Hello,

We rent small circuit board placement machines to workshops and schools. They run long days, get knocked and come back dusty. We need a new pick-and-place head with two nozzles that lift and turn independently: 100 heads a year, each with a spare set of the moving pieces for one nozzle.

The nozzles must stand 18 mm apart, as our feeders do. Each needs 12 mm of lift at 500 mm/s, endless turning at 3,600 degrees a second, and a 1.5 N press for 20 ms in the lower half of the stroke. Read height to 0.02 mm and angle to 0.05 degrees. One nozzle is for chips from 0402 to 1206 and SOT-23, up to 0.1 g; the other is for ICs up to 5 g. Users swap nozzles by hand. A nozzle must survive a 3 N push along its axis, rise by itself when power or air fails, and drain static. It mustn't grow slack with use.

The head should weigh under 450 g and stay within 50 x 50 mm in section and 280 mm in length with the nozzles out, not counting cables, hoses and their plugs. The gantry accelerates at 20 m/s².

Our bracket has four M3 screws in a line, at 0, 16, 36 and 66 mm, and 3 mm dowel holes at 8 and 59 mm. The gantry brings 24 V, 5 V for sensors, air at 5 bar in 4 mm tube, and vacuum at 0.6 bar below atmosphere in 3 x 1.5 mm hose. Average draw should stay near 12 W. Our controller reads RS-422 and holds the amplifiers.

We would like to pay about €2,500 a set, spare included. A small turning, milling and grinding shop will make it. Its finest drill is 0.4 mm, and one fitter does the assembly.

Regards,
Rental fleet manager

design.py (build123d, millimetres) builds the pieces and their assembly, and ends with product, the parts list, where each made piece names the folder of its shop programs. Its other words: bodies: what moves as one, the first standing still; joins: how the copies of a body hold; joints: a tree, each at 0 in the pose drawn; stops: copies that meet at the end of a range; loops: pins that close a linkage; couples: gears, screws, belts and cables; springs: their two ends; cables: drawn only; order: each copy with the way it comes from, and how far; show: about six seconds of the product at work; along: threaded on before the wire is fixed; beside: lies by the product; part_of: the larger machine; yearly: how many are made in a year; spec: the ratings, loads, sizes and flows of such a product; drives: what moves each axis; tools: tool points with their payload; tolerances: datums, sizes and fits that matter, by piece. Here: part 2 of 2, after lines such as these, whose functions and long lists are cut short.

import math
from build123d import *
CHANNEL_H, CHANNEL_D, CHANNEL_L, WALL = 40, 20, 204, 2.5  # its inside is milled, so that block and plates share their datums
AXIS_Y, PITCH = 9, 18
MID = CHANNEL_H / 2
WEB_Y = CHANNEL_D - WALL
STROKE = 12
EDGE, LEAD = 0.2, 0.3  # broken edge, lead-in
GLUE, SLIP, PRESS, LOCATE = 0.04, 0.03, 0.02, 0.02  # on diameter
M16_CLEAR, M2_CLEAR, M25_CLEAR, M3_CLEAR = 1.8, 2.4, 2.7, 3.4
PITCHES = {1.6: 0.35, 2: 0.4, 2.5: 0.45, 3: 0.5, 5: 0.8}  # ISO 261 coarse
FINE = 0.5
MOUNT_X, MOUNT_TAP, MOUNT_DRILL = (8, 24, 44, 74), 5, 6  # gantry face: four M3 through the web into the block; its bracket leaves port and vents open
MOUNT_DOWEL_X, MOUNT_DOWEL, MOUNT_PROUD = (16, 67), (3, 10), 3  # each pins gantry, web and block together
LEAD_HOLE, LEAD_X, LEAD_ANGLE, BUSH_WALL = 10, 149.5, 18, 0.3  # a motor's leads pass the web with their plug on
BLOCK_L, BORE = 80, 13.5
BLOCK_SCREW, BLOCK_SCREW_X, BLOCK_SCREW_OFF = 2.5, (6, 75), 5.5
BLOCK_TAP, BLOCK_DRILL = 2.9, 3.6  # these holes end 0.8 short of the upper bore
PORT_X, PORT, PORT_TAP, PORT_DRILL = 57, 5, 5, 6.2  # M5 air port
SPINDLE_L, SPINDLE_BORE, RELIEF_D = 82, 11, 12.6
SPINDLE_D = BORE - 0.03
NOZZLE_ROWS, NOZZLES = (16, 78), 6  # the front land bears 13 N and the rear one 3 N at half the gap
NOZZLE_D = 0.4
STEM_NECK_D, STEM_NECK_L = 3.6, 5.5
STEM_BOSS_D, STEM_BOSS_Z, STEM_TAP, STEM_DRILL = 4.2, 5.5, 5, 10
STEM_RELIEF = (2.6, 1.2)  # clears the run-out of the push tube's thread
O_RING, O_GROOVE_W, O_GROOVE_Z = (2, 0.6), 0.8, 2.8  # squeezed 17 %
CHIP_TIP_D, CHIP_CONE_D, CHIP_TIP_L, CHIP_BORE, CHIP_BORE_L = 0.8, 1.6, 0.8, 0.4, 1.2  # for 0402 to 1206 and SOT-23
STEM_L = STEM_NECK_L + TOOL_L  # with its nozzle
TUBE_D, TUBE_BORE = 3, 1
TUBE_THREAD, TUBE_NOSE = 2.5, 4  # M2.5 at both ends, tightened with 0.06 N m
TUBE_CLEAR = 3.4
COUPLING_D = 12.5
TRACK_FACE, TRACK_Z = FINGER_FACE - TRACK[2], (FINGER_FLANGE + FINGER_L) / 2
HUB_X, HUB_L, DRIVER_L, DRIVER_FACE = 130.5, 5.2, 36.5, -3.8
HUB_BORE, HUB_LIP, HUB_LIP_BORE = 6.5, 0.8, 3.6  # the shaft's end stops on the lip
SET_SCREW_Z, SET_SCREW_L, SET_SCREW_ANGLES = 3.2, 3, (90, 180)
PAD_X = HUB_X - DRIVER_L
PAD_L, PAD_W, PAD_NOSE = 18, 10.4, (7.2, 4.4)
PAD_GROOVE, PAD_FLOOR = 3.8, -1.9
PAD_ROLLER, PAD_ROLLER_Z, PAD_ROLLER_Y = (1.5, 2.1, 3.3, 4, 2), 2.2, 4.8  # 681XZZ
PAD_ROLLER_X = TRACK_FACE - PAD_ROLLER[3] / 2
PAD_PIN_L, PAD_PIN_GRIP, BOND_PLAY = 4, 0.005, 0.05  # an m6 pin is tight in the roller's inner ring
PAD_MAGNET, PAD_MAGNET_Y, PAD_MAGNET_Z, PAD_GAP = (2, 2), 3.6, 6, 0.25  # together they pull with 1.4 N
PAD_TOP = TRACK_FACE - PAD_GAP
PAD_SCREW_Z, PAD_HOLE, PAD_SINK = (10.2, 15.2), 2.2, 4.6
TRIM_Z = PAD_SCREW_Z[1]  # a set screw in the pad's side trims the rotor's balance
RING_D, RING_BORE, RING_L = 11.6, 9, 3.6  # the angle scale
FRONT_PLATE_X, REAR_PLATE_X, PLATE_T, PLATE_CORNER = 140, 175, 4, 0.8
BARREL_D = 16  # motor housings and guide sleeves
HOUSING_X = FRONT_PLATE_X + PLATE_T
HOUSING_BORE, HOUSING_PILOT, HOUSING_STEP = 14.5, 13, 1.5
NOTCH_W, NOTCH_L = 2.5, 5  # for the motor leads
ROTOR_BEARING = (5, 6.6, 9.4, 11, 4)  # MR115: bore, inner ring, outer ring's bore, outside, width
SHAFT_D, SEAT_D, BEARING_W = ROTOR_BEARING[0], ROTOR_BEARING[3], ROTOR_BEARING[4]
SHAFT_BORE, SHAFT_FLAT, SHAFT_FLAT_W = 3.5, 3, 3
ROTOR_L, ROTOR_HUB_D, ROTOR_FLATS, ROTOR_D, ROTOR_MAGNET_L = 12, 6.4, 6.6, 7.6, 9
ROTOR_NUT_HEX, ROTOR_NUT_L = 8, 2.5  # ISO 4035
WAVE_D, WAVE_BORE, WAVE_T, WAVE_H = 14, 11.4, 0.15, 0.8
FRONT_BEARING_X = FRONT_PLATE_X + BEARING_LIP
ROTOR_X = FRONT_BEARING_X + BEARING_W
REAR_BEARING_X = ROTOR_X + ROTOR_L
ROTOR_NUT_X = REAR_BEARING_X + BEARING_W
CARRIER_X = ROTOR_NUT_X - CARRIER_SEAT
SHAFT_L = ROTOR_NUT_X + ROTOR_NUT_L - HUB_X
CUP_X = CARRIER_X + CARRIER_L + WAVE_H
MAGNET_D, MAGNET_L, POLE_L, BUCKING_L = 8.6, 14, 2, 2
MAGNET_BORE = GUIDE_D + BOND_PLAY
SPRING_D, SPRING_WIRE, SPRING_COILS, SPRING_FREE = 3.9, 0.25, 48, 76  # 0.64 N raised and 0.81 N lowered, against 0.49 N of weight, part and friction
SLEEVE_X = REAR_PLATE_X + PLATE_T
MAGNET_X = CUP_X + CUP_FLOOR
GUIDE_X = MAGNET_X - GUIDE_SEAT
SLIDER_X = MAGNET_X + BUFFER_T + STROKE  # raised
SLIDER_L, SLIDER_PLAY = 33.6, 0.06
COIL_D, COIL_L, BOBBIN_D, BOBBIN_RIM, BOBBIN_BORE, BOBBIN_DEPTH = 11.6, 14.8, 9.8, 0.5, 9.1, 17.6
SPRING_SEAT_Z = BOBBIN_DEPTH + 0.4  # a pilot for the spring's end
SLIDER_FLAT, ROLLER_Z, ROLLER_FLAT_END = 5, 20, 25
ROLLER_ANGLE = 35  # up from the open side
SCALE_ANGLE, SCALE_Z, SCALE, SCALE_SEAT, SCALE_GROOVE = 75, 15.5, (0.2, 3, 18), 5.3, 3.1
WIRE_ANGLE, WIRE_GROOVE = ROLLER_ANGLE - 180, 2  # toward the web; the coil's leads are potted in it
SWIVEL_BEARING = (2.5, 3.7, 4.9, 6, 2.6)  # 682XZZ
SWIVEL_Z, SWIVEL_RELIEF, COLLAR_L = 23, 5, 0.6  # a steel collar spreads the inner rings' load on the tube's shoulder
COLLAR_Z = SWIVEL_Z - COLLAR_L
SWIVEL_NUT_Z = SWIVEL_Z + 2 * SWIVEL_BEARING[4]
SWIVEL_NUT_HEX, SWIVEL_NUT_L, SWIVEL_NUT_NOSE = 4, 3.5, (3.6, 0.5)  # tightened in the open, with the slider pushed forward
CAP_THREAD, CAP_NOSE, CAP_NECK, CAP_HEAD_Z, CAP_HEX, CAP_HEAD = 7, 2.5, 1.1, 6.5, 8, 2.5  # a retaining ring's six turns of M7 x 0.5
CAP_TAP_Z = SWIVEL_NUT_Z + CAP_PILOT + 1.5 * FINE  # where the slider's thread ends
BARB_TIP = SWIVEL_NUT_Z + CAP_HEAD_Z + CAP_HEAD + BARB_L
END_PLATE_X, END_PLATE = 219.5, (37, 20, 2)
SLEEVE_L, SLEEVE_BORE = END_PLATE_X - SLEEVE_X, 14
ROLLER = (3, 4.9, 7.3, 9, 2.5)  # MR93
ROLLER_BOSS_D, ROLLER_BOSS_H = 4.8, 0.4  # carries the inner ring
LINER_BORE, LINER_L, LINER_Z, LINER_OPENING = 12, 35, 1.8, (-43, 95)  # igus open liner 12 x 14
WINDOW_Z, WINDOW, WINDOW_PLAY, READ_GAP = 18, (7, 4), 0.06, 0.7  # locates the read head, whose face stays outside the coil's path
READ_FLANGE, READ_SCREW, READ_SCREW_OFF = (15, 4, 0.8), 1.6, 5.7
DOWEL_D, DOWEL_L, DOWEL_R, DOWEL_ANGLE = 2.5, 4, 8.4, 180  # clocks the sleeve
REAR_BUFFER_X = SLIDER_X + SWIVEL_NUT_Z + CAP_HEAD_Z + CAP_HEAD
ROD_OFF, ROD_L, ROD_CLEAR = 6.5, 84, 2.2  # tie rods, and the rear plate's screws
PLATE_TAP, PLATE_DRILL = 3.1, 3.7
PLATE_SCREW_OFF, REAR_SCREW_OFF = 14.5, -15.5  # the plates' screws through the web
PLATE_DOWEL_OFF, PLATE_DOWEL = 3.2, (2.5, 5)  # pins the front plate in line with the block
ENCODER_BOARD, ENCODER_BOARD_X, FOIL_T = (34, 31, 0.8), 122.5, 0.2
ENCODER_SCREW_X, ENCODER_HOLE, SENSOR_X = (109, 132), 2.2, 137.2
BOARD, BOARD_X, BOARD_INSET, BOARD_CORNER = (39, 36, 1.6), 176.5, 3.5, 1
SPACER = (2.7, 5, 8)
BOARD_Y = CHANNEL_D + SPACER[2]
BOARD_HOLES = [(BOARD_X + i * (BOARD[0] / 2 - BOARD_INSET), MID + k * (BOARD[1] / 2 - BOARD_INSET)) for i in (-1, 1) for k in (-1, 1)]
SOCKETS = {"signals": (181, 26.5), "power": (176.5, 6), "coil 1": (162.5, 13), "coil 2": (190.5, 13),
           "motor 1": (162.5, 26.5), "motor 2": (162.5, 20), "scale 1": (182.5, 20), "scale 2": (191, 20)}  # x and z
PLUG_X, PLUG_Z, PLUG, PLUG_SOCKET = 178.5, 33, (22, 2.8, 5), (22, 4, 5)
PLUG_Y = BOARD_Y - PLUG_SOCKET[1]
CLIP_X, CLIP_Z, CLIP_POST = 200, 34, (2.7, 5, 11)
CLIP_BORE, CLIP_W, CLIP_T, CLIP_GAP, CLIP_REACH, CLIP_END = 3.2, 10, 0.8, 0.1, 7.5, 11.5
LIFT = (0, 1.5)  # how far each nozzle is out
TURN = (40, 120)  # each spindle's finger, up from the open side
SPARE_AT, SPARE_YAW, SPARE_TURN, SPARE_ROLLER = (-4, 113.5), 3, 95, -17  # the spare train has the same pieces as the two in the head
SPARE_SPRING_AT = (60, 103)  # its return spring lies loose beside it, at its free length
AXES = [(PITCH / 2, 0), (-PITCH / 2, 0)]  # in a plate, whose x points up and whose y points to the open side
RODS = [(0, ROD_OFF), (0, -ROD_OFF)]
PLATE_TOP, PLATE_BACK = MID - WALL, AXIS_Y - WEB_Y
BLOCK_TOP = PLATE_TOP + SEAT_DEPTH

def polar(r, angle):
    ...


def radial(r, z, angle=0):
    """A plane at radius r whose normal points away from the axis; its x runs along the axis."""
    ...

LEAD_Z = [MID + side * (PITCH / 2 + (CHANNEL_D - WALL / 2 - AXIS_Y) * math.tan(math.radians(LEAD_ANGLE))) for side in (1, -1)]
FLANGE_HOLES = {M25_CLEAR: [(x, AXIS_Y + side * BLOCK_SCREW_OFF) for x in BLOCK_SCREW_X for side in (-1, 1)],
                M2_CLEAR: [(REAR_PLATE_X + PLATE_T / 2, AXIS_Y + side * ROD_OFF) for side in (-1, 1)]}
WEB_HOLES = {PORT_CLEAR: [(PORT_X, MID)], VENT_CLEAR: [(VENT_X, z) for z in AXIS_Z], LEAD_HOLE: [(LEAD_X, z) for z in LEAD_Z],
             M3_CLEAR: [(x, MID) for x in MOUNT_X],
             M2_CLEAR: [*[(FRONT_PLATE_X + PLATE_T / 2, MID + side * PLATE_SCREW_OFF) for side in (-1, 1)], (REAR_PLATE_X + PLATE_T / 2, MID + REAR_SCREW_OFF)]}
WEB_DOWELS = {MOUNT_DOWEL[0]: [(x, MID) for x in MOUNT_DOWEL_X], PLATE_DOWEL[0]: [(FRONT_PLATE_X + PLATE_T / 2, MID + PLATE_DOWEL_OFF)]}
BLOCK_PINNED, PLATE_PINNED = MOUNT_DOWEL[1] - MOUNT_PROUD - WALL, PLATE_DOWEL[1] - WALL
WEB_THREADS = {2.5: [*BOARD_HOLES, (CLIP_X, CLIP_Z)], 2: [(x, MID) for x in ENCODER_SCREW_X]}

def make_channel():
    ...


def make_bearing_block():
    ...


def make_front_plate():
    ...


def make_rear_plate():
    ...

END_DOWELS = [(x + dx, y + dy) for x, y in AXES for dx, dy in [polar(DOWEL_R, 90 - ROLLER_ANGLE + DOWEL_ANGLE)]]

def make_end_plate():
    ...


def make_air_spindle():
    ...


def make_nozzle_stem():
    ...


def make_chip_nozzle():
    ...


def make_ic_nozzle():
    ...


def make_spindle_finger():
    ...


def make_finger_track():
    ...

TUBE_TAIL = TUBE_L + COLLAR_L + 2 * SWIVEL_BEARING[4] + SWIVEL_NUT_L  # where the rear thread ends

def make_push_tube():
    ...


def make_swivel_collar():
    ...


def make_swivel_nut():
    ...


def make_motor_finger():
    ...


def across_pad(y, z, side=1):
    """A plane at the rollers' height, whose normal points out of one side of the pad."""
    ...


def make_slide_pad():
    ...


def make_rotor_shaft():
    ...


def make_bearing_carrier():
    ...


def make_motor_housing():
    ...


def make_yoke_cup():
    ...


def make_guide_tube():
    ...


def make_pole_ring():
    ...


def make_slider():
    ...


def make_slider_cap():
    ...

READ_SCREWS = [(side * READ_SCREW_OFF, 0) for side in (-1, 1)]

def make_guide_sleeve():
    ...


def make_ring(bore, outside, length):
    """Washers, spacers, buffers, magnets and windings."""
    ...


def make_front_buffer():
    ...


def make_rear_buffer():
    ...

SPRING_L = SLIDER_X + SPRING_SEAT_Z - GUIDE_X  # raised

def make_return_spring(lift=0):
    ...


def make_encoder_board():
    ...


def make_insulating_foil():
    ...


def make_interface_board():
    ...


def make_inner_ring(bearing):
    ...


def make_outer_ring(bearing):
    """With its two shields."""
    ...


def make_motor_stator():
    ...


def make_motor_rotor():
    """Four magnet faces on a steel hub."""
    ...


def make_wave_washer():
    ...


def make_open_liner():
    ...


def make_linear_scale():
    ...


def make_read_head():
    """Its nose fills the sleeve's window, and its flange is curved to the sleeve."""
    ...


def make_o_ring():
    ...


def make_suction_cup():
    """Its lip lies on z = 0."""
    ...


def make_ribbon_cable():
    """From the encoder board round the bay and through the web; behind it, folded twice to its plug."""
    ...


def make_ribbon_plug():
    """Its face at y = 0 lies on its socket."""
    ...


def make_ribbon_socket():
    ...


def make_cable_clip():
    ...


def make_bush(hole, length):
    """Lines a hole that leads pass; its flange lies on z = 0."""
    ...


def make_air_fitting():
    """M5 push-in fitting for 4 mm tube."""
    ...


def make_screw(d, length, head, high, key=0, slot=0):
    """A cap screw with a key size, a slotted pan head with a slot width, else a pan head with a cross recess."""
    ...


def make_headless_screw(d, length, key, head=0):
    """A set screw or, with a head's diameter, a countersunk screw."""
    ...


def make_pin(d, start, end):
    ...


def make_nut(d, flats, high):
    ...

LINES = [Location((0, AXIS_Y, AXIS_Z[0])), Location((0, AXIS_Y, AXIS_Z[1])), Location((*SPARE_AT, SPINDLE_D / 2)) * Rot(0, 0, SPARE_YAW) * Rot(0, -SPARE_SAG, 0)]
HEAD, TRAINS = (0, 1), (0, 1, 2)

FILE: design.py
LIFTS, TURNS, ROLLS = (*LIFT, 0), (*TURN, SPARE_TURN), (ROLLER_ANGLE, ROLLER_ANGLE, SPARE_ROLLER)


def facing(x, angle):
    """z to the rear from x, and x at an angle up from the open side."""
    c, s = polar(1, angle)
    return Plane(origin=(x, 0, 0), x_dir=(0, -c, s), z_dir=(1, 0, 0)).location


def on_plate(x):
    return Location((0, AXIS_Y, MID)) * facing(x, 90)


def on_frame(k, x):
    return LINES[k] * facing(x, ROLLS[k])


def on_slider(k, z):
    return on_frame(k, SLIDER_X + z - LIFTS[k])


def on_rotor(k, x):
    return LINES[k] * facing(x, TURNS[k])


def on_spindle(k, x):
    return on_rotor(k, x - LIFTS[k])


def on_roller(k, height):
    return on_slider(k, 0) * radial(SLIDER_FLAT + height, ROLLER_Z).location


def on_pad(k):
    return on_rotor(k, PAD_X)


def on_pad_roller(k, side):
    return on_pad(k) * across_pad(PAD_ROLLER_Y - PAD_ROLLER[4] / 2, PAD_ROLLER_Z, side).location


def on_window(k):
    return on_frame(k, SLEEVE_X + WINDOW_Z) * Rot(0, 0, SCALE_ANGLE)


def on_housing(k, x):
    return LINES[k] * facing(x, 180 + (LEAD_ANGLE if k else -LEAD_ANGLE))


def behind(x, y, z):
    """z away from the web's back, y up."""
    return Plane(origin=(x, y, z), x_dir=(-1, 0, 0), z_dir=(0, 1, 0)).location


def inside(x, y):
    """z away from the web's inner face, y up."""
    return Plane(origin=(x, y, MID), x_dir=(1, 0, 0), z_dir=(0, -1, 0)).location


def at(place, *point):
    return tuple((place * Location(point or (0, 0, 0))).position)


CLIP_Y = CHANNEL_D + CLIP_POST[2]
CLIP_TOP = CLIP_Y + 2 * CLIP_T + CLIP_GAP
WASHER = (2.8, 7, 0.5)  # DIN 125 size 2.8
IC_TRAINS, SIDES = TRAINS[1:], (-1, 1)  # the upper spindle has the chip nozzle on

if __name__ == "__main__":
    spindle, stem, spindle_finger, push_tube, swivel_nut = make_air_spindle(), make_nozzle_stem(), make_spindle_finger(), make_push_tube(), make_swivel_nut()
    ic_nozzle, suction_cup, o_ring, track, collar = make_ic_nozzle(), make_suction_cup(), make_o_ring(), make_finger_track(), make_swivel_collar()
    motor_finger, pad, shaft, carrier = make_motor_finger(), make_slide_pad(), make_rotor_shaft(), make_bearing_carrier()
    housing, cup, pole, slider, cap, sleeve = make_motor_housing(), make_yoke_cup(), make_pole_ring(), make_slider(), make_slider_cap(), make_guide_sleeve()
    front_buffer, rear_buffer, spring, guide_tube = make_front_buffer(), make_rear_buffer(), make_return_spring(), make_guide_tube()
    stator, rotor, wave_washer, liner, scale_strip, read_head = make_motor_stator(), make_motor_rotor(), make_wave_washer(), make_open_liner(), make_linear_scale(), make_read_head()
    rotor_inner, swivel_inner, roller_inner, pad_inner = map(make_inner_ring, (ROTOR_BEARING, SWIVEL_BEARING, ROLLER, PAD_ROLLER))
    rotor_outer, swivel_outer, roller_outer, pad_outer = map(make_outer_ring, (ROTOR_BEARING, SWIVEL_BEARING, ROLLER, PAD_ROLLER))
    coil, magnet, bucking_magnet = make_ring(BOBBIN_D + GLUE, COIL_D, COIL_L), make_ring(MAGNET_BORE, MAGNET_D, MAGNET_L), make_ring(MAGNET_BORE, MAGNET_D, BUCKING_L)
    encoder_ring, washer, spacer, lead_bush = make_ring(RING_BORE, RING_D, RING_L), make_ring(*WASHER), make_ring(*SPACER), make_bush(LEAD_HOLE, WALL)
    block_screw, roller_screw, read_screw = make_screw(BLOCK_SCREW, 4, 4.5, 2.5, key=2), make_screw(3, 6, 5.6, 1.8, slot=0.8), make_screw(READ_SCREW, 2, 3.2, 1.3)
    plate_screw, encoder_screw, board_screw = make_screw(2, 5, 4, 1.6), make_screw(2, 3, 4, 1.6), make_screw(2.5, 12, 5, 2.1)
    pad_screw, set_screw = make_headless_screw(2, 4, 1.3, head=4.5), make_headless_screw(2, SET_SCREW_L, 0.9)
    tie_rod, tie_nut, rotor_nut = make_pin(2, -ROD_L, 0), make_nut(2, 4, 1.6), make_nut(SHAFT_D, ROTOR_NUT_HEX, ROTOR_NUT_L)
    dowel, mount_dowel, plate_dowel, pad_pin, pad_magnet = [make_pin(d, 0, length) for d, length in ((DOWEL_D, DOWEL_L), MOUNT_DOWEL, PLATE_DOWEL, (PAD_ROLLER[0] + PAD_PIN_GRIP, PAD_PIN_L), PAD_MAGNET)]
    swivel_z = (SWIVEL_Z, SWIVEL_Z + SWIVEL_BEARING[4])
    assembly = Compound(children=[
        Location() * make_channel(),  # Channel-1
        on_plate(0) * make_bearing_block(),  # Bearing block-1
        on_plate(FRONT_PLATE_X) * make_front_plate(),  # Front plate-1
        on_plate(REAR_PLATE_X) * make_rear_plate(),  # Rear plate-1
        on_plate(END_PLATE_X) * make_end_plate(),  # End plate-1
        *[Location((x, y, CHANNEL_H + WASHER[2])) * block_screw for x, y in FLANGE_HOLES[M25_CLEAR]],  # Block screw
        *[Location((x, y, CHANNEL_H)) * washer for x, y in FLANGE_HOLES[M25_CLEAR]],  # Washer
        *[Location((x, y, CHANNEL_H)) * plate_screw for x, y in FLANGE_HOLES[M2_CLEAR]],  # Plate screw
        *[behind(x, CHANNEL_D, z) * plate_screw for x, z in WEB_HOLES[M2_CLEAR]],  # Web screw
        *[behind(x, WEB_Y - BLOCK_PINNED, z) * mount_dowel for x, z in WEB_DOWELS[MOUNT_DOWEL[0]]],  # Block dowel
        *[behind(x, WEB_Y - PLATE_PINNED, z) * plate_dowel for x, z in WEB_DOWELS[PLATE_DOWEL[0]]],  # Plate dowel
        *[on_plate(FRONT_PLATE_X) * Pos(*axis) * radial(SEAT_D / 2 + SET_SCREW_L, PLATE_T / 2, 90).location * set_screw for axis in AXES],  # Bearing screw
        *[on_plate(FRONT_PLATE_X + ROD_L) * Location(place) * tie_rod for place in RODS],  # Tie rod
        *[on_plate(END_PLATE_X + END_PLATE[2]) * Location(place) * tie_nut for place in RODS],  # Tie nut
        *[on_plate(END_PLATE_X + END_PLATE[2] - DOWEL_L) * Location(place) * dowel for place in END_DOWELS],  # Dowel
        *[behind(LEAD_X, CHANNEL_D, z) * lead_bush for z in LEAD_Z],  # Lead bush
        behind(PORT_X, WEB_Y, MID) * make_air_fitting(),  # Air fitting-1
        *[on_spindle(k, 0) * spindle for k in TRAINS],  # Air spindle
        *[on_spindle(k, 0) * stem for k in TRAINS],  # Nozzle stem
        *[on_spindle(k, -STEM_NECK_L - O_GROOVE_Z) * o_ring for k in TRAINS],  # Nozzle O-ring
        on_spindle(0, -STEM_NECK_L) * make_chip_nozzle(),  # Chip nozzle-1
        *[on_spindle(k, -STEM_NECK_L) * ic_nozzle for k in IC_TRAINS],  # IC nozzle
        *[on_spindle(k, -STEM_L) * suction_cup for k in IC_TRAINS],  # Suction cup
        *[on_spindle(k, SPINDLE_L) * spindle_finger for k in TRAINS],  # Spindle finger
        *[on_spindle(k, SPINDLE_L) * radial(TRACK_FACE, TRACK_Z).location * track for k in TRAINS],  # Finger track
        *[on_spindle(k, STEM_BOSS_Z) * push_tube for k in TRAINS],  # Push tube
        *[on_spindle(k, SLIDER_X + COLLAR_Z) * collar for k in TRAINS],  # Swivel collar
        *[on_spindle(k, SLIDER_X + SWIVEL_NUT_Z) * swivel_nut for k in TRAINS],  # Swivel nut
        *[on_slider(k, z) * swivel_inner for k in TRAINS for z in swivel_z],  # Swivel bearing inner ring
        *[on_slider(k, z) * swivel_outer for k in TRAINS for z in swivel_z],  # Swivel bearing outer ring
        *[on_rotor(k, HUB_X) * motor_finger for k in TRAINS],  # Motor finger
        *[on_pad(k) * pad for k in TRAINS],  # Slide pad
        *[on_pad(k) * radial(PAD_FLOOR - 0.05, z).location * pad_screw for k in TRAINS for z in PAD_SCREW_Z],  # Pad screw
        *[on_pad(k) * across_pad(PAD_SINK / 2 + SET_SCREW_L, TRIM_Z).location * set_screw for k in TRAINS],  # Trim screw
        *[on_pad(k) * across_pad(PAD_GROOVE / 2, PAD_ROLLER_Z, side).location * pad_pin for k in TRAINS for side in SIDES],  # Pad pin
        *[on_pad_roller(k, side) * pad_inner for k in TRAINS for side in SIDES],  # Pad roller inner ring
        *[on_pad_roller(k, side) * pad_outer for k in TRAINS for side in SIDES],  # Pad roller outer ring
        *[on_pad(k) * Pos(0, side * PAD_MAGNET_Y) * radial(PAD_TOP - PAD_MAGNET[1], PAD_MAGNET_Z).location * pad_magnet for k in TRAINS for side in SIDES],  # Pad magnet
        *[on_rotor(k, HUB_X) * radial(SHAFT_FLAT + SET_SCREW_L, SET_SCREW_Z, a).location * set_screw for k in TRAINS for a in SET_SCREW_ANGLES],  # Set screw
        *[on_rotor(k, HUB_X + HUB_L) * encoder_ring for k in TRAINS],  # Encoder ring
        *[on_rotor(k, HUB_X) * shaft for k in TRAINS],  # Rotor shaft
        *[on_rotor(k, ROTOR_X) * rotor for k in TRAINS],  # Motor rotor
        *[on_rotor(k, ROTOR_NUT_X) * rotor_nut for k in TRAINS],  # Rotor nut
        *[on_rotor(k, x) * rotor_inner for k in TRAINS for x in (FRONT_BEARING_X, REAR_BEARING_X)],  # Rotor bearing inner ring
        *[on_rotor(k, x) * rotor_outer for k in TRAINS for x in (FRONT_BEARING_X, REAR_BEARING_X)],  # Rotor bearing outer ring
        *[on_frame(k, CARRIER_X) * carrier for k in TRAINS],  # Bearing carrier
        *[on_housing(k, HOUSING_X) * housing for k in HEAD],  # Motor housing
        *[on_housing(k, HOUSING_X + HOUSING_STEP) * stator for k in HEAD],  # Motor stator
        *[on_frame(k, CUP_X - WAVE_H) * wave_washer for k in HEAD],  # Wave washer
        *[on_frame(k, CUP_X) * cup for k in HEAD],  # Yoke cup
        *[on_frame(k, GUIDE_X) * guide_tube for k in HEAD],  # Guide tube
        *[on_frame(k, MAGNET_X) * magnet for k in HEAD],  # Lift magnet
        *[on_frame(k, MAGNET_X + MAGNET_L) * pole for k in HEAD],  # Pole ring
        *[on_frame(k, MAGNET_X + MAGNET_L + POLE_L) * bucking_magnet for k in HEAD],  # Bucking magnet
        *[on_frame(k, MAGNET_X) * front_buffer for k in HEAD],  # Front buffer
        *[on_frame(k, REAR_BUFFER_X) * Rot(0, 0, WIRE_ANGLE) * rear_buffer for k in HEAD],  # Rear buffer
        on_frame(0, GUIDE_X) * spring,  # Upper return spring-1
        on_frame(1, GUIDE_X) * make_return_spring(LIFT[1]),  # Lower return spring-1
        Location((*SPARE_SPRING_AT, SPRING_D / 2)) * Rot(0, 0, SPARE_YAW) * facing(0, 0) * make_return_spring(SPRING_L - SPRING_FREE),  # Spare return spring-1
        *[on_frame(k, SLEEVE_X) * sleeve for k in HEAD],  # Guide sleeve
        *[on_frame(k, SLEEVE_X + LINER_Z) * liner for k in TRAINS],  # Open liner
        *[on_window(k) * read_head for k in HEAD],  # Linear encoder head
        *[on_window(k) * radial(BARREL_D / 2 + READ_FLANGE[2], z).location * read_screw for k in HEAD for z, _ in READ_SCREWS],  # Read head screw
        *[on_slider(k, 0) * slider for k in TRAINS],  # Slider
        *[on_slider(k, BOBBIN_RIM) * coil for k in TRAINS],  # Voice coil
        *[on_slider(k, SCALE_Z) * Rot(0, 0, SCALE_ANGLE) * Pos(SCALE_SEAT, 0) * scale_strip for k in TRAINS],  # Linear encoder scale
        *[on_slider(k, SWIVEL_NUT_Z) * cap for k in TRAINS],  # Slider cap
        *[on_roller(k, ROLLER_BOSS_H) * roller_inner for k in TRAINS],  # Roller inner ring
        *[on_roller(k, ROLLER_BOSS_H) * roller_outer for k in TRAINS],  # Roller outer ring
        *[on_roller(k, ROLLER_BOSS_H + ROLLER[4]) * Rot(0, 0, 50) * roller_screw for k in TRAINS],  # Roller screw
        inside(ENCODER_BOARD_X, WEB_Y) * make_insulating_foil(),  # Insulating foil-1
        inside(ENCODER_BOARD_X, WEB_Y - FOIL_T) * make_encoder_board(),  # Encoder board-1
        *[inside(x, WEB_Y - FOIL_T - ENCODER_BOARD[2]) * encoder_screw for x in ENCODER_SCREW_X],  # Encoder screw
        Location() * make_ribbon_cable(),  # Ribbon cable-1
        Location((PLUG_X, PLUG_Y, PLUG_Z)) * make_ribbon_plug(),  # Ribbon plug-1
        Location((PLUG_X, PLUG_Y, PLUG_Z)) * make_ribbon_socket(),  # Ribbon socket-1
        behind(BOARD_X, BOARD_Y, MID) * make_interface_board(),  # Interface board-1
        *[behind(x, CHANNEL_D, z) * spacer for x, z in BOARD_HOLES],  # Board spacer
        *[behind(x, BOARD_Y + BOARD[2], z) * board_screw for x, z in BOARD_HOLES],  # Board screw
        behind(CLIP_X, CHANNEL_D, CLIP_Z) * make_ring(*CLIP_POST),  # Clip spacer-1
        behind(CLIP_X, CLIP_Y, CLIP_Z + CLIP_REACH) * Rot(0, 0, -90) * make_cable_clip(),  # Cable clip-1
        behind(CLIP_X, CLIP_TOP, CLIP_Z) * washer,  # Washer-5
        behind(CLIP_X, CLIP_TOP + WASHER[2], CLIP_Z) * make_screw(2.5, 16, 5, 2.1),  # Clip screw-1
    ])


# ---- Product

def made(folder, material, finish, *threads, **more):
    return {"folder": folder, "material": material, "finish": finish, **({"threads": list(threads)} if threads else {}), **more}


def bought(name, material, finish, grams, **more):
    return {"bought": name, "material": material, "finish": finish, "grams": grams, **more}


def thread(d, start, end, male=False, pitch=None):
    start, end = [(0, 0, p) if isinstance(p, (int, float)) else tuple(p) for p in (start, end)]
    return {"male": male, "d": d, "pitch": pitch or PITCHES[d], "from": start, "to": end}


def copy(name, k):
    return f"{name}-{k + 1}"


def pair(name, k):
    return [copy(name, 2 * k), copy(name, 2 * k + 1)]


def each(name, which=HEAD):
    return [copy(name, k) for k in which]


def nozzle_of(k):
    """From the stem to the tip."""
    return [copy("IC nozzle", k - 1), copy("Suction cup", k - 1)] if k in IC_TRAINS else ["Chip nozzle-1"]


def spindle_body(k):
    names = ("Air spindle", "Nozzle stem", "Nozzle O-ring", "Spindle finger", "Finger track", "Push tube", "Swivel collar", "Swivel nut")
    return [copy(n, k) for n in names] + nozzle_of(k) + pair("Swivel bearing inner ring", k)


def slider_body(k):
    names = ("Slider", "Linear encoder scale", "Slider cap", "Roller inner ring", "Roller outer ring", "Roller screw", "Voice coil")
    return [copy(n, k) for n in names] + pair("Swivel bearing outer ring", k)


def rotor_body(k):
    names = ("Motor finger", "Slide pad", "Trim screw", "Encoder ring", "Rotor shaft", "Motor rotor", "Rotor nut")
    pairs = ("Pad screw", "Pad pin", "Pad roller inner ring", "Pad magnet", "Set screw", "Rotor bearing inner ring")
    return [copy(n, k) for n in names] + [c for n in pairs for c in pair(n, k)]


SPARE = spindle_body(2) + slider_body(2) + rotor_body(2) + pair("Rotor bearing outer ring", 2) + pair("Pad roller outer ring", 2) + ["Bearing carrier-3", "Open liner-3", "Spare return spring-1"]
PAD_ROLLERS = [(f"pad roller {2 * k + n + 1}", pair("Pad roller outer ring", k)[n], k, on_pad_roller(k, side)) for k in HEAD for n, side in enumerate(SIDES)]
SPRINGS = ("Upper return spring-1", "Lower return spring-1")


def way(place, *direction):
    """A direction of a place, in the product's frame."""
    return tuple(Vector(at(place, *direction)) - Vector(at(place)))


def put(what, direction=None, travel=20):
    return {"put": [what] if isinstance(what, str) else what, **({"from": direction, "travel": travel} if direction else {})}


def group(name, *steps):
    return {"group": name, "steps": list(steps)}


def rear(k):
    return way(LINES[k], 1, 0, 0)


def front(k):
    return way(LINES[k], -1, 0, 0)


def bearing(name, k, which):
    return [pair(f"{name} {ring} ring", k)[which] for ring in ("inner", "outer")]


def spindle_group(k):
    return group(f"spindle {k + 1}", put(copy("Air spindle", k)), put(copy("Nozzle stem", k), front(k)), put(copy("Push tube", k), rear(k), 85),
                 group(f"finger {k + 1}", put(copy("Spindle finger", k)), put(copy("Finger track", k), way(on_rotor(k, 0), -1, 0, 0))), put(f"@finger {k + 1}", rear(k), 140),
                 *[put(piece, front(k), 10) for piece in (copy("Nozzle O-ring", k), *nozzle_of(k))])


def hub_steps(k):
    hub = on_rotor(k, 0)
    rollers = [put(what, way(hub, 0, side, 0), 8) for which, side in enumerate(SIDES) for what in (pair("Pad pin", k)[which], bearing("Pad roller", k, which))]
    return [group(f"hub {k + 1}", put(copy("Motor finger", k)), put(copy("Encoder ring", k), rear(k)), put(copy("Slide pad", k), way(hub, 1, 0, 0)),
                  put(pair("Pad screw", k), way(hub, 1, 0, 0)), put(pair("Pad magnet", k), way(hub, 1, 0, 0), 8), *rollers, put(copy("Trim screw", k), way(hub, 0, 1, 0), 8),
                  *[put(screw, way(hub, *polar(1, a), 0), 8) for screw, a in zip(pair("Set screw", k), SET_SCREW_ANGLES)]),
            put(f"@hub {k + 1}", front(k))]


def rotor_end_steps(k):
    return [put(bearing("Rotor bearing", k, 1), rear(k), 30), put(copy("Rotor nut", k), rear(k), 30), put(copy("Bearing carrier", k), rear(k), 30)]


def slider_steps(k):
    """The swivel is closed before the sleeve goes over it, so that socket and spanner reach nut and cap."""
    swivel = (copy("Swivel collar", k), bearing("Swivel bearing", k, 0), bearing("Swivel bearing", k, 1), copy("Swivel nut", k), copy("Slider cap", k))
    return [group(f"slider {k + 1}", put(copy("Slider", k)), {"put": [copy("Voice coil", k)], "in_place": "wound"},
                  put(copy("Linear encoder scale", k), way(on_window(k), 1, 0, 0))),
            put(f"@slider {k + 1}", rear(k), 45), *[put(what, rear(k), 25) for what in swivel]]


def roller_steps(k):
    out = way(on_frame(k, 0), 1, 0, 0)
    return [put([copy("Roller inner ring", k), copy("Roller outer ring", k)], out, 10), put(copy("Roller screw", k), out, 12)]


REAR, FRONT, ABOVE, BEHIND, OPEN_SIDE = (1, 0, 0), (-1, 0, 0), (0, 0, 1), (0, 1, 0), (0, -1, 0)
MOTOR_STEPS = [step for k in HEAD for step in (
    put(bearing("Rotor bearing", k, 0), REAR), put(copy("Bearing screw", k), OPEN_SIDE, 8), put(copy("Rotor shaft", k), FRONT, 35), put(copy("Motor rotor", k), REAR, 25),
    group(f"stator {k + 1}", put(copy("Motor housing", k)), put(copy("Motor stator", k), REAR, 35)), put(f"@stator {k + 1}", REAR, 25),
    *rotor_end_steps(k), *hub_steps(k))]
LIFT_STEPS = [step for k in HEAD for step in (
    spindle_group(k), put(f"@spindle {k + 1}", FRONT, 220), put(SPRINGS[k], REAR, 55), *slider_steps(k),
    group(f"guide {k + 1}", put(copy("Guide sleeve", k)), put(copy("Open liner", k), REAR, 45),
          *[put(what, way(on_window(k), 1, 0, 0), 8) for what in (copy("Linear encoder head", k), pair("Read head screw", k))]),
    put(f"@guide {k + 1}", REAR, 45), *roller_steps(k))]
ORDER = [
    put("Channel-1"), put("Insulating foil-1", OPEN_SIDE), put("Encoder board-1", OPEN_SIDE), put(each("Encoder screw"), OPEN_SIDE),
    put("Bearing block-1", FRONT, 85), put(each("Block dowel"), BEHIND), put(each("Washer", range(4)), ABOVE), put(each("Block screw", range(4)), ABOVE), put("Air fitting-1", BEHIND),
    put(each("Lead bush"), BEHIND), {"put": ["Ribbon cable-1"], "in_place": "threaded"},  # board, ribbon and plug are joined on the bench and go in as one, plug first
    group("motors", put("Front plate-1"), *MOTOR_STEPS), put("@motors", REAR, 115), put("Plate dowel-1", BEHIND), put(each("Web screw"), BEHIND), put(each("Wave washer"), REAR, 50),
    group("fields", put("Rear plate-1"), put(each("Yoke cup"), FRONT), *[put(each(name), REAR, 25) for name in ("Guide tube", "Front buffer", "Lift magnet", "Pole ring", "Bucking magnet")]),
    put("@fields", REAR, 50), put(each("Plate screw"), ABOVE), put("Web screw-3", BEHIND), *LIFT_STEPS, put(each("Tie rod"), REAR, 90),
    group("end", put("End plate-1"), put(each("Dowel"), REAR), put(each("Rear buffer"), FRONT)), put("@end", REAR), put(each("Tie nut"), REAR),
    put("Ribbon plug-1", ABOVE), put(each("Board spacer", range(4)), BEHIND),
    group("interface", put("Interface board-1"), put("Ribbon socket-1", OPEN_SIDE)), put("@interface", BEHIND), put(each("Board screw", range(4)), BEHIND),
    put("Clip spacer-1", BEHIND), put("Cable clip-1", BEHIND), put("Washer-5", BEHIND), put("Clip screw-1", BEHIND, 25),
    group("spare train", spindle_group(2), put("@spindle 3"),
          group("rotor 3", put("Rotor shaft-3"), put(bearing("Rotor bearing", 2, 0), rear(2), 30), put("Motor rotor-3", rear(2), 25), *rotor_end_steps(2), *hub_steps(2)),
          put("@rotor 3", rear(2), 125), *slider_steps(2), *roller_steps(2), put("Open liner-3", rear(2), 40)),
    put("@spare train", ABOVE), put("Spare return spring-1", ABOVE)]

HOSE_D, SLEEVING_D, COIL_WIRE, MOTOR_WIRE, SCALE_LEAD = 3, 4.6, 0.6, 0.8, 0.8
BESIDE_HOSE, LEAD_PAIR = (HOSE_D + COIL_WIRE) / 2, 0.35
SOCKET_H = {"coil": 7, "motor": 6, "scale": 4.7}
CLIP_EYE = (CLIP_Y + CLIP_T + CLIP_BORE / 2, CLIP_Z + CLIP_REACH)
UPPER_BUNDLE = [(230, 9, 29), (241, 9.5, 28.4), (253, 10.7, 27.7)]
SERVICE_LOOP = [(260, 13.5, 28.6), (262.8, 20, 30.7), (258, 28, 33.3), (248, 31.5, 37.3), (235, 33, 41.5),
                (224, 33, 42.3), (213.5, 33, 42.1), *[(CLIP_X + side * CLIP_W / 2, CLIP_EYE[0], CLIP_EYE[1] + 0.3) for side in (1, -1)]]
HOSE_END = [(186, 34, 43), (169, 35, 44.6), (153.5, 36, 46.9), (142.5, 36, 49.3)]
LOWER_BUNDLE = [(228.5, 9, 11), (244, 9, 11.2)]
LOWER_LOOP = [(252.5, 9.3, 13.4), (257.5, 11.3, 11.3), (259, 14.3, 7.8), (256.5, 17.5, 4), (250.5, 19, 2.3), (234, 19, 2.3), (225, 21.5, 3), (216, 27, 7), (202, 36, 12)]
MOTOR_LOOP = [(128.5, 27, 34), (132, 30, 37), (140, 32, 38), (151, 33.5, 37.5), (156, 37, 32)]
SCALE_RUNS = ([(207, 2.8, 23.3), (210, 5.3, 21.2), (211.5, 9, 20), (212, 12.7, 21.2), (212, 15.5, 22.9), (211, 20, 24), (205, 30, 23), (196, 38, 23)],
              [(207, 2.8, 5.3), (210, 5.3, 3.1), (211.5, 9, 2.4), (212, 12.7, 3.1), (212, 16, 4.6), (210, 23, 8), (203, 34, 16)])


def cable(d, finish, *points, moving=0, body="frame"):
    """Through points, of which the first few ride on a body; a point may bring its direction along."""
    places = [Vector(p[0] if len(p) == 2 else p) for p in points]
    through = []
    for k, p in enumerate(points):
        legs = [(b - a).normalized() for a, b in zip(places[max(k - 1, 0):k + 1], places[max(k, 1):k + 2])]
        through.append([body if k < moving else "frame", tuple(places[k]), p[1] if len(p) == 2 else tuple(sum(legs, Vector()).normalized())])
    return {"d": d, "finish": finish, "through": through}


def shifted(points, dx=0, dy=0, dz=0):
    return [(x + dx, y + dy, z + dz) for x, y, z in points]


def into_socket(name, k, side, dx=0):
    """The last bend of a lead, which comes from the front (side -1) or the rear (side 1)."""
    (x, z), y = SOCKETS[f"{name} {k + 1}"], BOARD_Y + BOARD[2] + SOCKET_H[name]
    return [(x + dx + 3.5 * side, y + 3.5, z), ((x + dx, y, z), OPEN_SIDE)]


def riding(k, count):
    """The first points of a cable ride on a slider."""
    return {"moving": count, "body": f"slider {k + 1}"}


def hose(k, bundle, *run):
    return cable(HOSE_D, "#a9aeaa plastic", (at(on_slider(k, BARB_TIP)), REAR), *bundle, *run, **riding(k, 1 + len(bundle)))


def coil_lead(k, side, finish, bundle, *run):
    """From the slider's groove straight through the end plate's slot, and into the first sleeve."""
    straight = [(at(on_slider(k, z) * Rot(0, 0, WIRE_ANGLE), SLIDER_FLAT + 0.45, side * LEAD_PAIR, 0), REAR) for z in (BOBBIN_RIM + COIL_L, SLIDER_L, BARB_TIP)]
    bound = [*shifted(bundle[:1], 0, BESIDE_HOSE, -side * LEAD_PAIR), *shifted(bundle[-1:], 0, side * LEAD_PAIR, BESIDE_HOSE if k else -BESIDE_HOSE)]
    return cable(COIL_WIRE, finish, *straight, *bound, *run, **riding(k, len(straight) + len(bound)))


def upper_coil_lead(side, finish):
    home = [(177, 34, 38.7), (160, 35.5, 35), (154.5, 39.5, 28), (154.5, 40, 18)]
    return coil_lead(0, side, finish, UPPER_BUNDLE, *shifted(SERVICE_LOOP, 0, side * LEAD_PAIR, -BESIDE_HOSE), *shifted(home, dy=side * LEAD_PAIR), *into_socket("coil", 0, -1, side * 1.25))


def lower_coil_lead(side, finish):
    return coil_lead(1, side, finish, LOWER_BUNDLE, *shifted(LOWER_LOOP, dy=side * LEAD_PAIR), *into_socket("coil", 1, 1, side * 1.25))


def motor_lead(k, phase, finish):
    out = way(on_housing(k, 0), 1, 0, 0)
    start, web = [(at(on_housing(k, HOUSING_X + NOTCH_L - 2 + 0.85 * phase), r, 0, 0), out) for r in (HOUSING_BORE / 2, 13.5)]
    climb = [(141, 26, 11), (130.5, 26, 22)] if k else [(142, 25, 33), (135, 25, 29.5), (130, 25.5, 30)]
    loop = shifted(climb + MOTOR_LOOP, 0.6 * phase, 0.9 * k, -0.6 * phase)
    return cable(MOTOR_WIRE, finish, start, web, *loop, (155, 38.5, SOCKETS[f"motor {k + 1}"][1] + 2), *into_socket("motor", k, -1, 2 * phase))


def scale_lead(k):
    start = (at(on_window(k), BARREL_D / 2 + SCALE_LEAD / 2 + 0.05, 0, READ_FLANGE[0] / 2), REAR)
    return cable(SCALE_LEAD, "black rubber", start, *SCALE_RUNS[k], *into_socket("scale", k, 1))

# Supply, all from the machine's cabinet, whose stop circuit cuts the amplifiers and leaves air and vacuum on; its two cables are clamped on the gantry:
#   24 V, 0.85 A lasting and 3 A peak for each voice coil: linear amplifier with an I2t limit > PHD 10-way plug > 1.1 A PTC fuse > XH 2-way socket > a pair of leads.
#   24 V, 0.5 A lasting and 1.5 A peak for each rotary motor: three-phase amplifier > PHD 10-way plug > PH 3-way socket (2 A) > three leads through the web.
#   5 V, 0.5 A: PHD 24-way plug > line driver, and PicoBlade 4-way sockets > each read head's four-core lead; A and B go back as RS-422.
#   The same 5 V > ribbon > both optical angle sensors and their line drivers; A, B and index go back as RS-422, 29,184 counts a turn.
#   Bearing air, 5 bar: push-in fitting. Vacuum: one hose a spindle, from the machine's filters and valves.
#   Static charge: conductive cup > nozzle > stem > push tube > swivel bearings > slider > return spring > yoke cup > frame; the anodised pieces are masked at these seats.
# Each pair of coil leads (PTFE, fine strands) is bound to its hose by the first sleeve and rides with the slider; the loops outside take the stroke.
CABLES = [
    hose(0, UPPER_BUNDLE, *SERVICE_LOOP, *HOSE_END), hose(1, [*LOWER_BUNDLE, (250, 9, 11.3)]),
    cable(SLEEVING_D, "#e2c255 plastic", *shifted(UPPER_BUNDLE, dz=-0.3), **riding(0, len(UPPER_BUNDLE))),
    *[cable(SLEEVING_D, "#e2c255 plastic", *shifted(SERVICE_LOOP[a:b], dz=-0.3)) for a, b in ((1, 4), (4, 7))],
    cable(SLEEVING_D, "black rubber", *LOWER_BUNDLE, **riding(1, len(LOWER_BUNDLE))),
    upper_coil_lead(1, "#6b3a22 plastic"), upper_coil_lead(-1, "white plastic"), lower_coil_lead(1, "black plastic"), lower_coil_lead(-1, "#6b3a22 plastic"),
    *[motor_lead(k, phase, finish) for k in HEAD for phase, finish in ((-1, "black plastic"), (0, "#b0566e plastic"), (1, "white plastic"))],
    *[scale_lead(k) for k in HEAD]]

product = {
    "name": "Twin-spindle pick-and-place head",
    "yearly": 100,
    "part_of": "circuit board placement machine",
    "pieces": {
        "Channel": made("channel", "aluminium 6063-T6", "aluminium", *[thread(d, (x, CHANNEL_D, z), (x, WEB_Y, z)) for d, places in WEB_THREADS.items() for x, z in places]),
        "Bearing block": made("bearing_block", "aluminium 7075-T6", "#1b1f1d anodised aluminium", thread(PORT, (0, PLATE_BACK, PORT_X), (0, PLATE_BACK + PORT_TAP, PORT_X)),
                              *[thread(BLOCK_SCREW, (BLOCK_TOP, y, z), (BLOCK_TOP - BLOCK_TAP, y, z)) for z in BLOCK_SCREW_X for y in (-BLOCK_SCREW_OFF, BLOCK_SCREW_OFF)],
                              *[thread(3, (0, PLATE_BACK, z), (0, PLATE_BACK + MOUNT_TAP, z)) for z in MOUNT_X]),
        "Front plate": made("front_plate", "aluminium 6061-T6", "aluminium", *[thread(2, (x, y, 0), (x, y, PLATE_T)) for x, y in RODS],
                            *[thread(2, (x, PLATE_BACK, PLATE_T / 2), (x, PLATE_BACK + PLATE_TAP, PLATE_T / 2)) for x in (-PLATE_SCREW_OFF, PLATE_SCREW_OFF)],
                            *[thread(2, (x, AXIS_Y, PLATE_T / 2), (x, SEAT_D / 2, PLATE_T / 2)) for x, _ in AXES]),
        "Rear plate": made("rear_plate", "aluminium 6061-T6", "aluminium", *[thread(2, (PLATE_TOP, y, PLATE_T / 2), (PLATE_TOP - PLATE_TAP, y, PLATE_T / 2)) for _, y in RODS],
                           thread(2, (REAR_SCREW_OFF, PLATE_BACK, PLATE_T / 2), (REAR_SCREW_OFF, PLATE_BACK + PLATE_TAP, PLATE_T / 2))),
        "End plate": made("end_plate", "aluminium 6061-T6", "aluminium"),
        "Air spindle": made("air_spindle", "aluminium 6061-T6", "#454a45 anodised aluminium"),
        "Nozzle stem": made("nozzle_stem", "free-cutting steel 11SMnPb30", "blackened steel", thread(TUBE_THREAD, STEM_BOSS_Z - STEM_RELIEF[1], STEM_BOSS_Z - STEM_TAP)),
        "Chip nozzle": made("chip_nozzle", "free-cutting steel 11SMnPb30", "blackened steel"),
        "IC nozzle": made("ic_nozzle", "free-cutting steel 11SMnPb30", "blackened steel"),
        "Spindle finger": made("spindle_finger", "aluminium 6061-T6", "aluminium"),
        "Finger track": made("finger_track", "stainless steel 430", "stainless steel"),
        "Push tube": made("push_tube", "aluminium 6061-T6", "#f04a28 anodised aluminium", thread(TUBE_THREAD, -TUBE_NOSE, 0, male=True), thread(TUBE_THREAD, TUBE_TAIL, TUBE_TAIL - SWIVEL_NUT_L - LEAD, male=True)),
        "Swivel collar": made("swivel_collar", "stainless steel 303", "stainless steel"),
        "Swivel nut": made("swivel_nut", "brass C360", "brass", thread(TUBE_THREAD, 0, SWIVEL_NUT_L)),
        "Motor finger": made("motor_finger", "aluminium 6061-T6", "aluminium", *[thread(2, (DRIVER_FACE, 0, z - DRIVER_L), (-COUPLING_D / 2, 0, z - DRIVER_L)) for z in PAD_SCREW_Z],
                             *[thread(2, *[(*polar(d / 2, a), SET_SCREW_Z) for d in (COUPLING_D, HUB_BORE)]) for a in SET_SCREW_ANGLES]),
        "Slide pad": made("slide_pad", "aluminium 6061-T6", "#1b1f1d anodised aluminium", thread(2, *[(PAD_ROLLER_X, width / 2, TRIM_Z) for width in (PAD_W, PAD_SINK)])),
        "Rotor shaft": made("rotor_shaft", "stainless steel 303", "stainless steel", thread(SHAFT_D, SHAFT_L, SHAFT_L - ROTOR_NUT_L - LEAD, male=True, pitch=FINE)),
        "Bearing carrier": made("bearing_carrier", "aluminium 6061-T6", "aluminium"),
        "Motor housing": made("motor_housing", "mild steel S235", "nickel"),
        "Yoke cup": made("yoke_cup", "free-cutting steel 11SMnPb30", "nickel"),
        "Guide tube": made("guide_tube", "stainless steel 304", "stainless steel"),
        "Pole ring": made("pole_ring", "free-cutting steel 11SMnPb30", "nickel"),
        "Slider": made("slider", "aluminium 7075-T6", "aluminium", thread(CAP_THREAD, SLIDER_L, CAP_TAP_Z, pitch=FINE), thread(3, (SLIDER_FLAT + ROLLER_BOSS_H, 0, ROLLER_Z), (TUBE_CLEAR / 2, 0, ROLLER_Z))),
        "Slider cap": made("slider_cap", "brass C360", "brass", thread(CAP_THREAD, CAP_NOSE, CAP_HEAD_Z - CAP_NECK, male=True, pitch=FINE)),
        "Guide sleeve": made("guide_sleeve", "mild steel S235", "chrome",
                             *[thread(READ_SCREW, *[(*polar(d / 2, SCALE_ANGLE), WINDOW_Z + z) for d in (BARREL_D, SLEEVE_BORE)]) for z, _ in READ_SCREWS]),
        "Front buffer": made("front_buffer", "rubber NBR", "black rubber"),
        "Rear buffer": made("rear_buffer", "rubber NBR", "black rubber"),
        "Upper return spring": made("upper_return_spring", "stainless steel 304", "stainless steel"),
        "Lower return spring": made("lower_return_spring", "stainless steel 304", "stainless steel"),
        "Spare return spring": made("spare_return_spring", "stainless steel 304", "stainless steel"),
        "Insulating foil": made("insulating_foil", "PET", "clear"),
        "Encoder board": made("encoder_board", "FR4", "green plastic"),
        "Interface board": made("interface_board", "FR4", "#c9ae88 plastic"),
        "Motor stator": bought("slotless frameless brushless motor 14.5 x 10.5, 24 V 0.5 A, 0.002 N m", "copper", "copper", 6),
        "Motor rotor": bought("slotless frameless brushless motor 14.5 x 10.5, 24 V 0.5 A, 0.002 N m", "steel", "nickel", 1.7),
        "Voice coil": bought("voice coil winding 9.8 x 11.6 x 14.8, 260 turns of 0.2, 4.8 ohm, 24 V 3 A peak", "copper", "#b3201c paint", 2.6),  # a coil maker winds it on the slider
        "Lift magnet": bought("ring magnet 8.6 x 4.55 x 14, magnetised along, neodymium N48SH", "neodymium", "nickel", 4.4),
        "Bucking magnet": bought("ring magnet 8.6 x 4.55 x 2, magnetised along, neodymium N48SH", "neodymium", "nickel", 0.63),
        "Encoder ring": bought("reflective encoder ring scale 11.6 x 9 x 3.6, 456 lines and index", "aluminium", "dark grey paint", 0.4),
        "Linear encoder scale": bought("reflective linear encoder scale 18 x 3, 80 um pitch", "stainless steel", "chrome", 0.08),
        "Linear encoder head": bought("reflective linear encoder read head 5 V, 5 um, on a steel flange, with lead", "stainless steel", "stainless steel", 0.45),
        "Open liner": bought("igus DryLin open liner 12 x 14 x 35, cut to length", "acetal (POM)", "#ddd2a0 plastic", 1.2, flexible=True),
        **{f"{name} {ring} ring": bought(size, "bearing steel 100Cr6", "bright steel", share)
           for name, size, grams in (("Rotor bearing", "ball bearing MR115ZZ 5 x 11 x 4", (0.45, 1.05)), ("Roller", "ball bearing MR93 3 x 9 x 2.5", (0.24, 0.56)),
                                     ("Pad roller", "ball bearing 681XZZ 1.5 x 4 x 2", (0.03, 0.11)),
                                     ("Swivel bearing", "ball bearing 682XZZ 2.5 x 6 x 2.6, conductive grease, of a preloaded duplex pair", (0.11, 0.24)))
           for ring, share in zip(("inner", "outer"), grams)},
        "Wave washer": bought("wave spring washer 14 x 11.4 x 0.15, 1.4 high when free, 8 N at 0.8", "spring steel", "bright steel", 0.06, flexible=True),
        "Suction cup": bought("flat suction cup 4.2, conductive NBR, for a 2 mm nipple", "rubber NBR", "black rubber", 0.03),
        "Lead bush": bought("flanged nylon cable bush 10 x 9.4 x 2.5", "PA6", "black plastic", 0.04),
        "Roller screw": bought("slotted pan head screw ISO 1580 M3x6, thread lock", "stainless steel", "stainless steel", 0.6, threads=[thread(3, 0, -6, male=True)]),
        "Bearing screw": bought("set screw with nylon tip M2x3, thread lock", "stainless steel", "stainless steel", 0.05, threads=[thread(2, 0, -SET_SCREW_L, male=True)]),
        "Air fitting": bought("push-in pneumatic fitting M5, 4 mm tube, straight, 10 bar", "brass", "nickel", 7.7, threads=[thread(PORT, 0, -4, male=True)]),
        "Ribbon cable": bought("ribbon cable 14-way, 1.27 mm pitch", "PVC", "#8b918c plastic", 5, flexible=True),
        "Ribbon plug": bought("IDC ribbon plug 14-way, keyed, Micro-MaTch pattern", "PBT-GF30", "black plastic", 0.7),
        "Ribbon socket": bought("board socket 14-way, keyed, Micro-MaTch pattern", "PBT-GF30", "black plastic", 0.7),
        "Board spacer": bought("aluminium round spacer M2.5 x 8, plain, outside 5", "aluminium", "plain aluminium", 0.3),
        "Clip spacer": bought("aluminium round spacer M2.5 x 11, plain, outside 5", "aluminium", "plain aluminium", 0.4),
        "Cable clip": bought("nylon P-clip 3.2 mm, 10 wide, M2.5, natural", "PA6", "#c3cccb plastic", 0.4, flexible=True),
        "Washer": bought("washer DIN 125 2.8 x 7 x 0.5", "steel", "zinc steel", 0.13),
        "Nozzle O-ring": {"bought": "ORING {}x{}".format(*O_RING)}, "Pad magnet": {"bought": "MAGNET {}x{}".format(*PAD_MAGNET)},
        **{name: {"bought": "ISO2338 {}x{}".format(*size)}
           for name, size in (("Dowel", (DOWEL_D, DOWEL_L)), ("Block dowel", MOUNT_DOWEL), ("Plate dowel", PLATE_DOWEL), ("Pad pin", (PAD_ROLLER[0], PAD_PIN_L)))},
        # Every screw, rod and nut is set in low-strength thread lock.
        "Block screw": {"bought": "ISO4762 M2.5x4", "finish": "zinc steel"}, "Plate screw": {"bought": "ISO7045 M2x5"}, "Web screw": {"bought": "ISO7045 M2x5"},
        "Tie rod": {"bought": f"ROD M2x{ROD_L}"}, "Tie nut": {"bought": "ISO4032 M2", "finish": "blackened steel"}, "Rotor nut": {"bought": "ISO4035 M5x0.5"},
        "Pad screw": {"bought": "ISO10642 M2x4"}, "Set screw": {"bought": "ISO4026 M2x3"}, "Trim screw": {"bought": "ISO4026 M2x3"}, "Encoder screw": {"bought": "ISO7045 M2x3"},
        "Read head screw": {"bought": "ISO7045 M1.6x2"}, "Board screw": {"bought": "ISO7045 M2.5x12"}, "Clip screw": {"bought": "ISO7045 M2.5x16"}},
    "bodies": {"frame": ["Channel-1"], **{f"{name} {k + 1}": body(k) for k in HEAD for name, body in (("slider", slider_body), ("spindle", spindle_body), ("rotor", rotor_body))},
               **{name: [ring] for name, ring, _, _ in PAD_ROLLERS}},
    "joins": [*[[copy(a, k), copy(b, k), how] for k in TRAINS for a, b, how in (
                  ("Nozzle stem", "Air spindle", "glue"), ("Spindle finger", "Air spindle", "glue"), ("Push tube", "Spindle finger", "glue"), ("Finger track", "Spindle finger", "glue"),
                  ("Encoder ring", "Motor finger", "glue"), ("Motor rotor", "Rotor shaft", "glue"), ("Linear encoder scale", "Slider", "glue"), ("Voice coil", "Slider", "glue"),
                  ("Push tube", "Nozzle stem", "glue"),  # thread sealant, between the bearing air and the vacuum
                  ("Rotor nut", "Rotor shaft", "glue"), ("Swivel nut", "Push tube", "glue"), ("Slider cap", "Slider", "glue"))],  # thread lock, which a spanner undoes
              *[[piece, copy("Nozzle O-ring", k), "press"] for k in TRAINS for piece in (copy("Nozzle stem", k), nozzle_of(k)[0])], *[[*nozzle_of(k), "press"] for k in IC_TRAINS],
              *[[piece, copy("Slide pad", k), "glue"] for k in TRAINS for piece in pair("Pad pin", k) + pair("Pad magnet", k)],
              *[[ring, pin, "press"] for k in TRAINS for ring, pin in zip(pair("Pad roller inner ring", k), pair("Pad pin", k))],
              *[[copy(a, k), copy(b, k), how] for k in HEAD for a, b, how in (
                  ("Motor stator", "Motor housing", "glue"), ("Guide tube", "Yoke cup", "glue"), ("Lift magnet", "Yoke cup", "glue"), ("Pole ring", "Lift magnet", "glue"),
                  ("Bucking magnet", "Pole ring", "glue"), ("Front buffer", "Yoke cup", "glue"), ("Open liner", "Guide sleeve", "snap"))],
              *[[copy(a, k), b, how] for k in HEAD for a, b, how in (("Yoke cup", "Rear plate-1", "press"), ("Dowel", "End plate-1", "press"), ("Rear buffer", "End plate-1", "glue"),
                                                                      ("Lead bush", "Channel-1", "glue"), ("Block dowel", "Channel-1", "press"))],
              ["Plate dowel-1", "Channel-1", "press"],
              ["Ribbon cable-1", "Encoder board-1", "solder"], ["Ribbon plug-1", "Ribbon cable-1", "crimp"], ["Ribbon plug-1", "Ribbon socket-1", "press"],
              ["Ribbon socket-1", "Interface board-1", "solder"]],
    "joints": [joint for k in HEAD for joint in (
        {"name": f"lift {k + 1}", "type": "slide", "on": "frame", "moves": f"slider {k + 1}", "at": at(on_slider(k, ROLLER_Z)), "axis": FRONT, "range": [-LIFT[k], STROKE - LIFT[k]]},
        {"name": f"turn {k + 1}", "type": "hinge", "on": f"slider {k + 1}", "moves": f"spindle {k + 1}", "at": at(on_slider(k, SWIVEL_Z + SWIVEL_BEARING[4])), "axis": REAR},
        {"name": f"rotor {k + 1}", "type": "hinge", "on": "frame", "moves": f"rotor {k + 1}", "at": at(on_rotor(k, ROTOR_X + ROTOR_L / 2)), "axis": REAR})]
              + [{"name": name, "type": "hinge", "on": f"rotor {k + 1}", "moves": name, "at": at(place, 0, 0, PAD_ROLLER[4] / 2), "axis": way(place, 0, 0, 1)} for name, _, k, place in PAD_ROLLERS],
    "loops": [{"type": "slot", "between": [f"rotor {k + 1}", f"spindle {k + 1}"], "at": at(on_pad(k), TRACK_FACE, PAD_ROLLER_Y, PAD_ROLLER_Z),
               "axis": way(on_pad(k), 0, 1, 0), "along": REAR} for k in HEAD],
    "couples": [{"follows": name, "drive": f"lift {k + 1}", "between": [ring, copy("Finger track", k)], "friction": True} for name, ring, k, _ in PAD_ROLLERS],
    "stops": [{"joint": f"lift {k + 1}", "at": end - LIFT[k], "between": [copy(a, k), copy(b, k)]}
              for k in HEAD for end, a, b in ((0, "Slider cap", "Rear buffer"), (STROKE, "Slider", "Front buffer"))],
    "springs": [{"copy": SPRINGS[k], "from": ["frame", at(on_frame(k, GUIDE_X))], "to": [f"slider {k + 1}", at(on_slider(k, SPRING_SEAT_Z))]} for k in HEAD],
    # A coil gives 1.0 to 1.1 N/A over the lower half of the stroke, where it is rated, and 0.6 when fully raised; hot, its peak takes 21 V.
    "drives": [drive for k in HEAD for drive in (
        {"joint": f"lift {k + 1}", "by": [copy("Lift magnet", k), copy("Voice coil", k)], "rated": 0.9, "peak": 3, "speed": 500},
        {"joint": f"turn {k + 1}", "by": [copy("Motor stator", k), copy("Motor rotor", k)], "rated": 0.002, "peak": 0.006, "speed": 3600})],
    # Either spindle carries 5 g with the IC nozzle on; the chip nozzle is for parts to 0.1 g.
    "tools": [{"on": nozzle_of(k)[-1], "at": at(on_spindle(k, -STEM_L)), "payload_kg": 0.005} for k in HEAD],
    "cables": CABLES,
    "tolerances": {"Bearing block": {"general": "ISO 2768-mK", "datums": [(PITCH / 2, PLATE_BACK, BLOCK_L / 4), (BLOCK_TOP, 0, BLOCK_L / 2), (0, 0, 0)],
                                     "features": [{"at": (x, y, BLOCK_L / 4), "size": "H5", "position": 0.03, "ra": 0.2} for x, y in AXES]},  # honed straight and round within 0.003
                   "Air spindle": {"general": "ISO 2768-mK", "features": [{"at": (SPINDLE_D / 2, 0, NOZZLE_ROWS[0] / 2), "size": "h5", "ra": 0.2}]},  # its lands in line within 0.003
                   "Channel": {"general": "ISO 2768-mK", "datums": [(SPINDLE_L, WEB_Y, MID), (REAR_PLATE_X, AXIS_Y, MID + PLATE_TOP), (0, WEB_Y + WALL / 2, MID)],
                               "features": [{"at": (BLOCK_L / 2, AXIS_Y, MID + BLOCK_TOP), "place": 0.02},
                                            *[{"at": (x, WEB_Y + WALL / 2, z), "size": "H7", "position": 0.03} for places in WEB_DOWELS.values() for x, z in places]]},
                   "Front plate": {"general": "ISO 2768-mK", "datums": [(0, PLATE_BACK, PLATE_T / 2), (PLATE_DOWEL_OFF, PLATE_BACK + PLATE_PINNED / 2, PLATE_T / 2), (0, 0, 0)],
                                   "features": [{"at": (x, y, PLATE_T), "size": "H6", "position": 0.03} for x, y in AXES]},
                   "Rear plate": {"general": "ISO 2768-mK", "datums": [(0, PLATE_BACK, PLATE_T / 2), (PLATE_TOP, 0, PLATE_T / 2), (0, 0, 0)],
                                  "features": [{"at": (x, y, PLATE_T / 2), "size": "H6", "position": 0.03} for x, y in AXES]}},
    "beside": SPARE,
    "order": ORDER,
    "show": [{"move": {"lift 1": STROKE}, "seconds": 0.6}, {"move": {"lift 1": 0, "lift 2": STROKE - LIFT[1]}, "seconds": 0.6}, {"move": {"lift 2": -LIFT[1]}, "seconds": 0.5},
             {"move": {"turn 1": 180, "turn 2": -270}, "seconds": 1.5},
             {"move": {"lift 1": STROKE}, "seconds": 0.6}, {"move": {"lift 1": 0, "lift 2": STROKE - LIFT[1]}, "seconds": 0.6}, {"move": {"lift 2": 0}, "seconds": 0.5},
             {"move": {"turn 1": 0, "turn 2": 0}, "seconds": 1.2}],
    "spec": {"grams": 430,
             "volts": 24, "watts": 12,
             "mates": [["Bearing block-1", "M5"], ["Bearing block-1", "M3"]],
             "flows": [*[{"of": "air", "bar": 0.8, "in": at(on_spindle(k, 0.5 - STEM_L)), "out": at(on_slider(k, BARB_TIP - 0.5)), "bore": bore} for k, bore in zip(HEAD, (CHIP_BORE, TUBE_BORE))],
                       {"of": "air", "bar": 5, "in": (PORT_X, CHANNEL_D + 10, MID), "out": at(on_spindle(0, NOZZLE_ROWS[0]), SPINDLE_D / 2 - LEAD, 0, 0), "bore": NOZZLE_D}],
             "work": [{"drive": f"lift {k + 1}", "by": "motor", "out": f"lift {k + 1}", "travel": STROKE, "newtons": 1.5, "rated": 3} for k in HEAD],
             "loads": [{"on": nozzle_of(k)[0], "newtons": 3, "way": REAR, "at": at(on_spindle(k, -STEM_L))} for k in HEAD]},
}
